Molecular biology and screening laboratories need a single-use plate with 96 separate round wells of 1 mL. They store and dilute samples in it and clean them up with magnetic beads. Hand pipettes and robots fill it from above, and the last few microlitres must be recoverable. Each well must seal off from its neighbours under hot-pressed foil, adhesive film or a plug mat. Users must see the liquid, tell which way round the plate lies, and lift plates off a stack without a struggle.

The maker is a cleanroom plastics moulder. Its tools open in one straight line and have no hot runner. Trimmed gate stubs stand up to 1 mm high.

| Subject | Target or limit |
|---|---|
| Volume a year | 1,000,000 |
| Well, to the brim | 1.0 mL, within 0.1 |
| Height; empty mass | 34 mm; 85 g at most |
| Nests (ANSI/SLAS 1) | Foot 127.76 x 85.48 mm, within 0.25; corners R3.18 |
| Clamps (ANSI/SLAS 3) | Foot ledge 2.41 mm high, within 0.38; at least 1.27 wide |
| Pipettes (ANSI/SLAS 4) | 12 x 8 wells, pitch 9 mm; A1 at 14.38 and 11.24 from the foot's edges |
| Plug mats | Mouths 7.5 mm, within 0.2 |
| Lids, grippers | Body 122.5 to 124.5 x 80.5 to 82.3 mm; lids reach 6.5 down and have a 5 mm cut corner at A12 |
| Magnetic separator | Block within 111 x 75 mm, 5 high from the plate's base; a ring of 6 mm bore under each well |
| Stacked plates | Wells at least 0.5 mm above the sealing faces below |
| Gripper | 20 N on the body's sides; gives 0.5 mm at most |
| Centrifuge, wells full | 800 x g in a flat carrier; 2,000 x g with a pad under the wells |
| Exposure | -80 to 121 °C (autoclave); DMSO, ethanol, phenol |

---

## What the standards leave open

The foot, the grid and the mouths are fixed. I can choose the wells' depth and bottoms, what joins them, and how the body carries its loads. Heights below are from the foot's underside.

The heaviest load is the centrifuge. The plate comes out at 76 g, and 96 full wells add 97 g of water. At 800 x g that is 0.173 x 800 x 9.81 = 1,360 N. At 2,000 x g it is 3,390 N.

## Options weighed

| Choice | Option | At the brief's limits | Result |
|---|---|---|---|
| Well bottom | Flat | 20 µL lies 0.5 mm deep | Out of a tip's reach |
| | 60° cone, R1.25 tip | 20 µL stands 2.7 mm deep | Chosen |
| Between wells | Solid | 5.2 mm thick between diagonal bores; about 20 g more, so 96 g | Too heavy, slow to cool |
| | Separate tubes | 1.0 mm walls make them 9.5 mm wide on a 9 mm pitch | Do not fit |
| | Merged tubes with gaps | 76 g | Chosen |
| Sealing face | Flat deck | About 5,800 mm² to press | Low pressure |
| | 96 raised rims | About 810 mm² | Chosen |
| Gate | Middle of a short side | 135 mm to the far corners in plan; scar on the foot | Uneven filling |
| | Middle of the deck | 77 mm to every corner | Chosen |

## One millilitre under a 7.5 mm mouth

The bore starts at 7.5 mm and narrows by 0.5° a side, so that its core pin pulls out. With the cone it is 26.9 mm deep from the rim and holds 1.01 mL. The tip's wall is 1.0 mm thick and ends 2.6 mm above the base, which makes the plate 30.5 mm high. A fill of 0.8 mL stands 4.7 mm below the rim and still leaves 3 mm when frozen.

Neighbouring bores share a wall of 1.5 mm at the mouth, which the draft thickens to 1.9 mm at the cone. Webs 4 mm wide at the deck run along every row and column. Without them, the steel posts that form the gaps would end in knife edges of 20 to 37°. The webs blunt these edges to about 0.4 to 0.6 mm.

## Ninety-six separate seals

Each mouth has its own rim, 0.5 mm high, with a land 0.32 mm wide. The same pressing force gives seven times the pressure that it would on a flat deck. Gaps of 0.3 mm at the deck part the rims, so no land runs into the next. Inside, the rim flares from 7.5 to 8.0 mm to guide a mat's plug.

## Skirt, ribs and foot

A 1.0 mm skirt surrounds the wells. Sixteen ribs tie it to the well block: five on each long side at 18 mm pitch, and three on each end at 27 mm. A jaw over a rib pushes on about 22 mm² of plastic, so 20 N causes about 1 MPa.

In a flat carrier, the load crosses the foot's step. Spread over about 420 mm of edge, 1,360 N is 3.2 N/mm. The lever from the foot's outer edge to the skirt's face is longest on the long sides, at 1.7 mm. A 1.2 mm step then sees 6 x 3.2 x 1.7 / 1.2² = 23 MPa. Polypropylene yields at about 30 MPa, and a 1.0 mm step would see 33 MPa. At 2,000 x g the 1.2 mm step would see about 57 MPa, so the pad must carry the wells there. A fillet of R0.8 stiffens the corner under the step.

## One underside for magnets and stacking

The separator needs a low, open centre. Webs and ribs therefore stop 7.5 mm above the base beside the wells. Outside the 111 x 75 mm room, the ribs run on down as legs. The R1.5 between rib and leg leaves that room free up to 6 mm. The cones touch a 6 mm ring only at 5.5 mm, so a 5 mm block clears them.

In a stack, the upper foot slips 1.2 mm over the deck below. Eight lugs, sloping at 54 to 56°, centre it. They lean 34 to 36° from the lifting direction, too far to jam, so plates lift off freely. With the deck's rounded edge, the play is about 0.45 mm a side. The step alone overlaps the deck's flat by only 0.46 mm, so a plate pushed to one side would almost lose its stop there and could wedge. The sixteen legs end level with the step and land further in, where the deck is always under them.

The A12 corner is cut by 5 mm for the lid. The cut ends on a ledge 10.5 mm below the deck, beyond the lid's reach.

## Material and mould

Polystyrene softens near 100 °C, which rules out the autoclave. Polycarbonate takes the heat, but DMSO and phenol attack it. Polypropylene withstands both, and ethanol too, and without pigment it shows the liquid.

| Piece | Material | Process | What it asks of the shape |
|---|---|---|---|
| Plate | Medical polypropylene, clear | Injection moulding, straight pull, parted at the foot | Draft of 0.5° on bores, ribs and inner walls, 1° outside the skirt; most walls near 1 mm; no undercuts |

The skirt's outer draft thickens it to 1.25 mm at the step, where the centrifuge load arrives. The bores' pins are 3.6 diameters long, short enough to stay stiff.

The gate sits between D6 and E7, on a pad that thickens the deck to 2 mm. Without a hot runner, a sprue necks down to 2.2 mm in a dimple 0.5 mm deep. A 1 mm stub then ends level with the rims.

## From mould to bag

Nothing is bought in and nothing is assembled. The plate is stripped from its pins, cooled flat, trimmed at the gate, checked for pinholes, stacked and bagged.

At an assumed 30 s a shot, a million plates take 8,300 hours, almost a full year of one cavity. I plan for two.

## Check against the brief

| Target | Verdict |
|---|---|
| 1,000,000 a year | To be tested: depends on cycle time; two cavities planned |
| 1.0 mL | Met: 1.01 mL |
| Height, mass | Met: 30.5 mm, 76 g |
| Foot | Met as drawn; shrinkage of about 1.6% is 2 mm over the length, so the first mouldings need measuring |
| Ledge | Met: 2.41 mm high, 1.6 mm wide, of which 1.0 mm is flat between R0.3 edges |
| Grid, mouths | Met as drawn: pitch 9 mm, A1 at 14.38 and 11.24 mm, mouths 7.5 mm at the deck, under a lead-in that opens to 8.0 mm |
| Body, lid corner | Met as drawn: 123.5 x 81.1 mm at the deck, 124.46 x 82.06 mm at the step, only 0.04 mm inside the length limit, so the body must be drawn shorter to leave room for moulding tolerance |
| Separator | Met as drawn: 111 x 75 mm free to 6 mm, with no spare at the sides, so the legs must move outward before the tool is cut; cones clear the rings to 5.5 mm |
| Stack clearance | Met: 0.86 mm |
| Gripper | To be tested: little movement over a rib, but about 0.5 mm midway between end ribs, which is the whole limit; these ribs must stand closer unless a finer sum shows less |
| Centrifuge | To be tested at both speeds |
| Temperature, chemicals | To be tested: flatness after the autoclave, and knocks at -80 °C, where polypropylene is brittle |
| Seals, last microlitres | To be tested: leaks between neighbours under foil, film and mat; what a pipette leaves in the cone |

Weak spots that remain:

- Jaws belong on the skirt, over the ribs. On the foot, 20 N may bend it by 0.4 to 0.6 mm, an estimate still to be tested.
- In a flat carrier the foot spreads under load, and sooner on a slick surface. Ribs also concentrate the load that I spread evenly above, so the step's peak stress beside them is above 23 MPa and has to be worked out before release.
- The gate stub has no clearance below the rims. A long one would hold a seal off the middle wells. This stays open until the dimple is made deeper.
- The cut corner shows the orientation and keys the lid, but the foot still enters a nest when turned by 180°.

design.py (build123d, millimetres) builds the pieces and their assembly, and ends with product, the parts list, where each made piece names the folder of its shop programs. Its other words: order: each copy with the way it comes from, and how far; yearly: how many are made in a year; spec: the ratings, loads, sizes and flows of such a product.

FILE: design.py
"""Deep well plate: 96 round V-bottomed wells of 1.0 mL, one moulding of clear polypropylene."""
from math import atan2, cos, degrees, radians, sin, sqrt, tan

from build123d import *


wall = 1.0
draft_angle = 0.5  # on walls, ribs and bores
edge_r = 0.3  # on deck and flange

# Foot: ANSI/SLAS 1 outline, ANSI/SLAS 3 short flange
foot_l, foot_w, foot_r = 127.76, 85.48, 3.18
flange_h = 2.41
step_t, step_r = 1.2, 0.8  # the step and the fillet under it stiffen the foot in a centrifuge

# Deck and skirt: the body that an SBS lid goes over
height = 30.5  # over the rims
deck_l, deck_w, deck_r = 123.5, 81.1, 1.4
skirt_draft = 1  # outside, so that the skirt thickens toward the step
corner_cut, corner_depth = 5, 10.5  # at A12

# Wells of 1.0 mL to the brim, worked with up to 0.8 mL: ANSI/SLAS 4 grid, A1 at 14.38 and 11.24 from the foot's edges
columns, rows, pitch = 12, 8, 9
mouth_d = 7.5
bore_depth = 22  # down to the cone
cone_angle, tip_r = 60, 1.25
rim_d, rim_h, rim_draft = 8.7, 0.5, 3  # heat-sealing rims, each a ring of its own
lead_in_d = 8  # the mouth flares to this through the rim
web_w = 4  # neighbours are joined over this width, which leaves diamond-shaped gaps
web_z = 7.5  # webs end here, so that the cones stand free for a separator's magnets

# Ribs between skirt and wells
rib_t = 1.2  # at the deck
side_ribs, side_rib_pitch = 5, 2 * pitch  # between columns 2/3, 4/5, 6/7, 8/9 and 10/11
end_ribs, end_rib_pitch = 3, 3 * pitch  # between rows A/B, D/E and G/H
clear_l, clear_w = 111, 75  # below the webs they run on as legs, outside this SBS room for a separator
leg_r = 1.5  # between rib and leg

# Stacking: step and legs land together on the deck below, and sloping lugs on the outer ribs of each side centre it
lug_play = 0.3

# Gate between D6 and E7
gate_pad_h = 1  # thickens the deck from below
dimple_d, dimple_h, dimple_draft = 3.4, 0.5, 30  # a recess for the gate's scar

deck_z = height - rim_h
ceiling_z, seat_z = deck_z - wall, flange_h - step_t
grid_l, grid_w = (columns - 1) * pitch, (rows - 1) * pitch
tube_r = mouth_d / 2 + wall

lean = atan2((foot_w - deck_w) / 2, deck_z - flange_h)
pose = Location((0, 0, foot_w / 2 * cos(lean) + (flange_h - edge_r) * sin(lean)), (90 + degrees(lean), 0, 0))


def make_body(inset, step_z, skirt_angle):
    """The frame's outside, or the room in it: a drafted block with a cut corner, on a wider foot."""
    top, diagonal = Plane.XY.offset(deck_z - inset), Axis((0, 0, 0), (1, 1, 0))
    with BuildPart() as body:
        with BuildSketch(top):
            RectangleRounded(deck_l - 2 * inset, deck_w - 2 * inset, deck_r - inset)
        extrude(amount=step_z - top.origin.Z)
        draft(faces().filter_by(Axis.Z, reverse=True), top, skirt_angle)

        # Cut corner, which ends on a ledge
        with BuildSketch(top):
            with Locations((deck_l / 2, deck_w / 2)):
                Rectangle(corner_cut * sqrt(2) + 2 * inset, 2 * corner_cut, rotation=45)
        extrude(amount=-corner_depth, mode=Mode.SUBTRACT)
        draft(faces().filter_by(diagonal), top, skirt_angle)
        cut_face = faces().filter_by(diagonal, tolerance=2 * skirt_angle)[0]
        fillet(cut_face.edges().filter_by(Plane.XY, reverse=True), deck_r - inset)

        # Flange
        with BuildSketch():
            RectangleRounded(foot_l - 2 * inset, foot_w - 2 * inset, foot_r - inset)
        extrude(amount=step_z)
        draft(faces().filter_by_position(Axis.Z, 0, step_z, inclusive=(False, False)), Plane.XY, draft_angle)
    return body.part


def make_frame():
    """Deck, skirt and flange: a stepped shell that is open below."""
    with BuildPart() as frame:
        add(make_body(0, flange_h, skirt_draft))
        add(make_body(wall, seat_z, draft_angle), mode=Mode.SUBTRACT)
        seat = faces().filter_by(Plane.XY).sort_by(Axis.Z)[1]
        fillet(seat.outer_wire().edges(), step_r)
        levels = edges().filter_by(Plane.XY).group_by(Axis.Z)
        fillet([edge for z in (flange_h, ceiling_z, deck_z) for edge in levels.group(z)], edge_r)
    return frame.part


def make_blade(thickness, length, bottom_z=web_z):
    """A drafted rib or web along Y that hangs from the deck."""
    with BuildPart() as blade:
        with BuildSketch(Plane.XZ):
            with Locations((0, ceiling_z)):
                Trapezoid(thickness, ceiling_z - bottom_z, 90 - draft_angle, rotation=180, align=(Align.CENTER, Align.MIN))
        extrude(amount=length / 2, both=True)
    return blade.part


def make_ribs(grid, clear, deck, foot, lugs):
    """Two opposite ribs along Y, from the wells to the skirt, with legs down to the step and perhaps lugs under it."""
    y_well, y_leg, y_skirt, y_flange = grid / 2, clear / 2, (deck - wall) / 2, foot / 2 - wall
    y_toe = y_leg + (web_z - seat_z) * tan(radians(draft_angle))
    with BuildPart() as ribs:
        add(make_blade(rib_t, foot, 0))
        with BuildSketch(Plane.YZ):
            Polygon((y_well, ceiling_z), (y_well, web_z), (y_leg, web_z), (y_toe, seat_z), (y_skirt, seat_z),
                    (y_skirt, ceiling_z), align=None)
            fillet(vertices().sort_by_distance((y_leg, web_z))[0], leg_r)
            if lugs:
                Polygon((deck / 2 + lug_play, seat_z), (y_flange, 0), (y_flange, seat_z), align=None)
            mirror(about=Plane.YZ)
        extrude(amount=rib_t, both=True, mode=Mode.INTERSECT)
    return ribs.part


def make_well(top_r, top_z, cone_z, ball_r):
    """A well's inside or outside: a drafted tube from top_z down to cone_z, on a cone with a round tip."""
    cone_r = top_r - (top_z - cone_z) * tan(radians(draft_angle))
    apex_z = cone_z - cone_r / tan(radians(cone_angle / 2))
    with BuildPart() as well:
        with BuildSketch(Plane.XZ):
            Polygon((0, apex_z), (cone_r, cone_z), (top_r, top_z), (-top_r, top_z), (-cone_r, cone_z), align=None)
            fillet(vertices().sort_by(Axis.Y)[0], ball_r)
            split(bisect_by=Plane.YZ)
        revolve(axis=Axis.Z)
    return well.part


def make_plate():
    shoulder_z = height - bore_depth - wall * tan(radians(cone_angle / 4))  # keeps the cone's wall even
    long_sides, ends = (grid_w, clear_w, deck_w, foot_w), (grid_l, clear_l, deck_l, foot_l)
    with BuildPart() as plate:
        add(make_frame())

        # Ribs: the outer ones of each side have lugs
        for count, spacing, sizes, turn in ((side_ribs, side_rib_pitch, long_sides, 0), (end_ribs, end_rib_pitch, ends, 90)):
            with Locations(Rot(Z=turn)):
                with GridLocations(spacing, 0, count - 2, 1):
                    add(make_ribs(*sizes, lugs=False))
                with GridLocations((count - 1) * spacing, 0, 2, 1):
                    add(make_ribs(*sizes, lugs=True))

        # Webs along the columns and rows
        with GridLocations(pitch, 0, columns, 1):
            add(make_blade(web_w, grid_w))
        with GridLocations(0, pitch, 1, rows):
            add(make_blade(web_w, grid_l), rotation=(0, 0, 90))

        # Gate pad and dimple
        with BuildSketch(Plane.XY.offset(ceiling_z)):
            Rectangle(pitch, pitch)
        extrude(amount=-gate_pad_h)
        with BuildSketch(Plane.XY.offset(deck_z)):
            Circle(dimple_d / 2)
        extrude(amount=-dimple_h, taper=dimple_draft, mode=Mode.SUBTRACT)

        # Tubes, rims, bores and lead-ins
        with GridLocations(pitch, pitch, columns, rows):
            add(make_well(tube_r, ceiling_z, shoulder_z, tip_r + wall))
            with Locations((0, 0, deck_z + rim_h / 2)):
                Cone(rim_d / 2, rim_d / 2 - rim_h * tan(radians(rim_draft)), rim_h)
                Cone(mouth_d / 2, lead_in_d / 2, rim_h, mode=Mode.SUBTRACT)
            add(make_well(mouth_d / 2, deck_z, height - bore_depth, tip_r), mode=Mode.SUBTRACT)
    return plate.part


def placed(x, y, z):
    return [round(v, 2) for v in (pose * Pos(x, y, z)).position]


if __name__ == "__main__":
    assembly = Compound(children=[
        pose * make_plate(),  # Plate-1
    ])

grams = 76
weight = round(grams * 0.00981, 2)  # empty
end_wall = placed(deck_l / 2, 0, height / 2)  # over the middle rib
rim_a1 = placed(-grid_l / 2, grid_w / 2 + (lead_in_d + rim_d) / 4, height)
on_skirt = {"grip": "Plate-1", "at": end_wall}
on_rims = {"grip": "Plate-1", "hold": "Plate-1", "at": rim_a1}
worked, estimated = {"source": "worked"}, {"source": "estimated from usual values"}

product = {
    "name": "Deep well plate, 96 round wells of 1.0 mL",
    "yearly": 1000000,
    "pieces": {"Plate": {"folder": "plate", "material": "PP medical", "finish": "clear"}},
    "order": [{"put": ["Plate-1"]}],
    "spec": {
        "size": [foot_l, foot_w, None],
        "grams": grams,
        "mates": [["Plate-1", "SBS plate"], ["Plate-1", "SBS top"], ["Plate-1", "wells 96"]],
        "wetted": ["Plate-1"],
        "meets": ["water", "ethanol", "DMSO", "autoclave"],
        "range_c": [-80, 121],
        "rcf": 2000,  # full, in a plate carrier whose pad bears the wells
        "loads": [{"on": "Plate-1", "newtons": 20, "way": [-1, 0, 0], "at": end_wall}],
        "acts": [
            {"act": "plate grip", "mate": "gripper", "from": 0, "to": 0.03, **on_skirt, **worked,
             "by": ["skirt on its ribs"], "curve": [[0, 0], [0.03, 15]]},
            {"act": "lift", "mate": "bench", "from": 0, "to": 40, **on_skirt, **worked,
             "by": ["weight"], "curve": [[0, 0], [0.5, weight], [40, weight]]},
            {"act": "plate in nest", "mate": "SBS nest", "from": 0, "to": 4, **on_skirt, **estimated,
             "by": ["the nest's spring locator on the flange"], "curve": [[0, 0], [1.5, 0], [2.5, 4], [3.8, 2], [4, 6]]},
            {"act": "pipette", "mate": "pipette tip", "from": 0, "to": 26, **on_rims, **estimated,
             "by": ["the liquid; the tip clears bore and cone"], "curve": [[0, 0], [26, 0.05]]},
            {"act": "lift off magnet", "mate": "magnetic separator", "from": 0, "to": 10, **on_skirt, **worked,
             "by": ["weight"], "curve": [[0, 0], [0.5, weight], [10, weight]]},
            {"act": "plate lid", "mate": "SBS lid", "from": 0, "to": 6.5, **on_rims, **estimated,
             "by": ["the lid's weight"], "curve": [[0, 0], [0.5, 0.2], [6.5, 0.2]]},
            {"act": "seal press", "mate": "sealing film", "from": 0, "to": 0.1, **on_rims, **estimated,
             "by": ["adhesive"], "curve": [[0, 0], [0.1, 40]]},
            {"act": "seal peel", "mate": "sealing film", "from": 0, "to": 120, **on_rims, **estimated,
             "by": ["adhesive"], "curve": [[0, 0], [6, 14], [15, 9], [110, 9], [120, 0]]},
        ],
    },
}
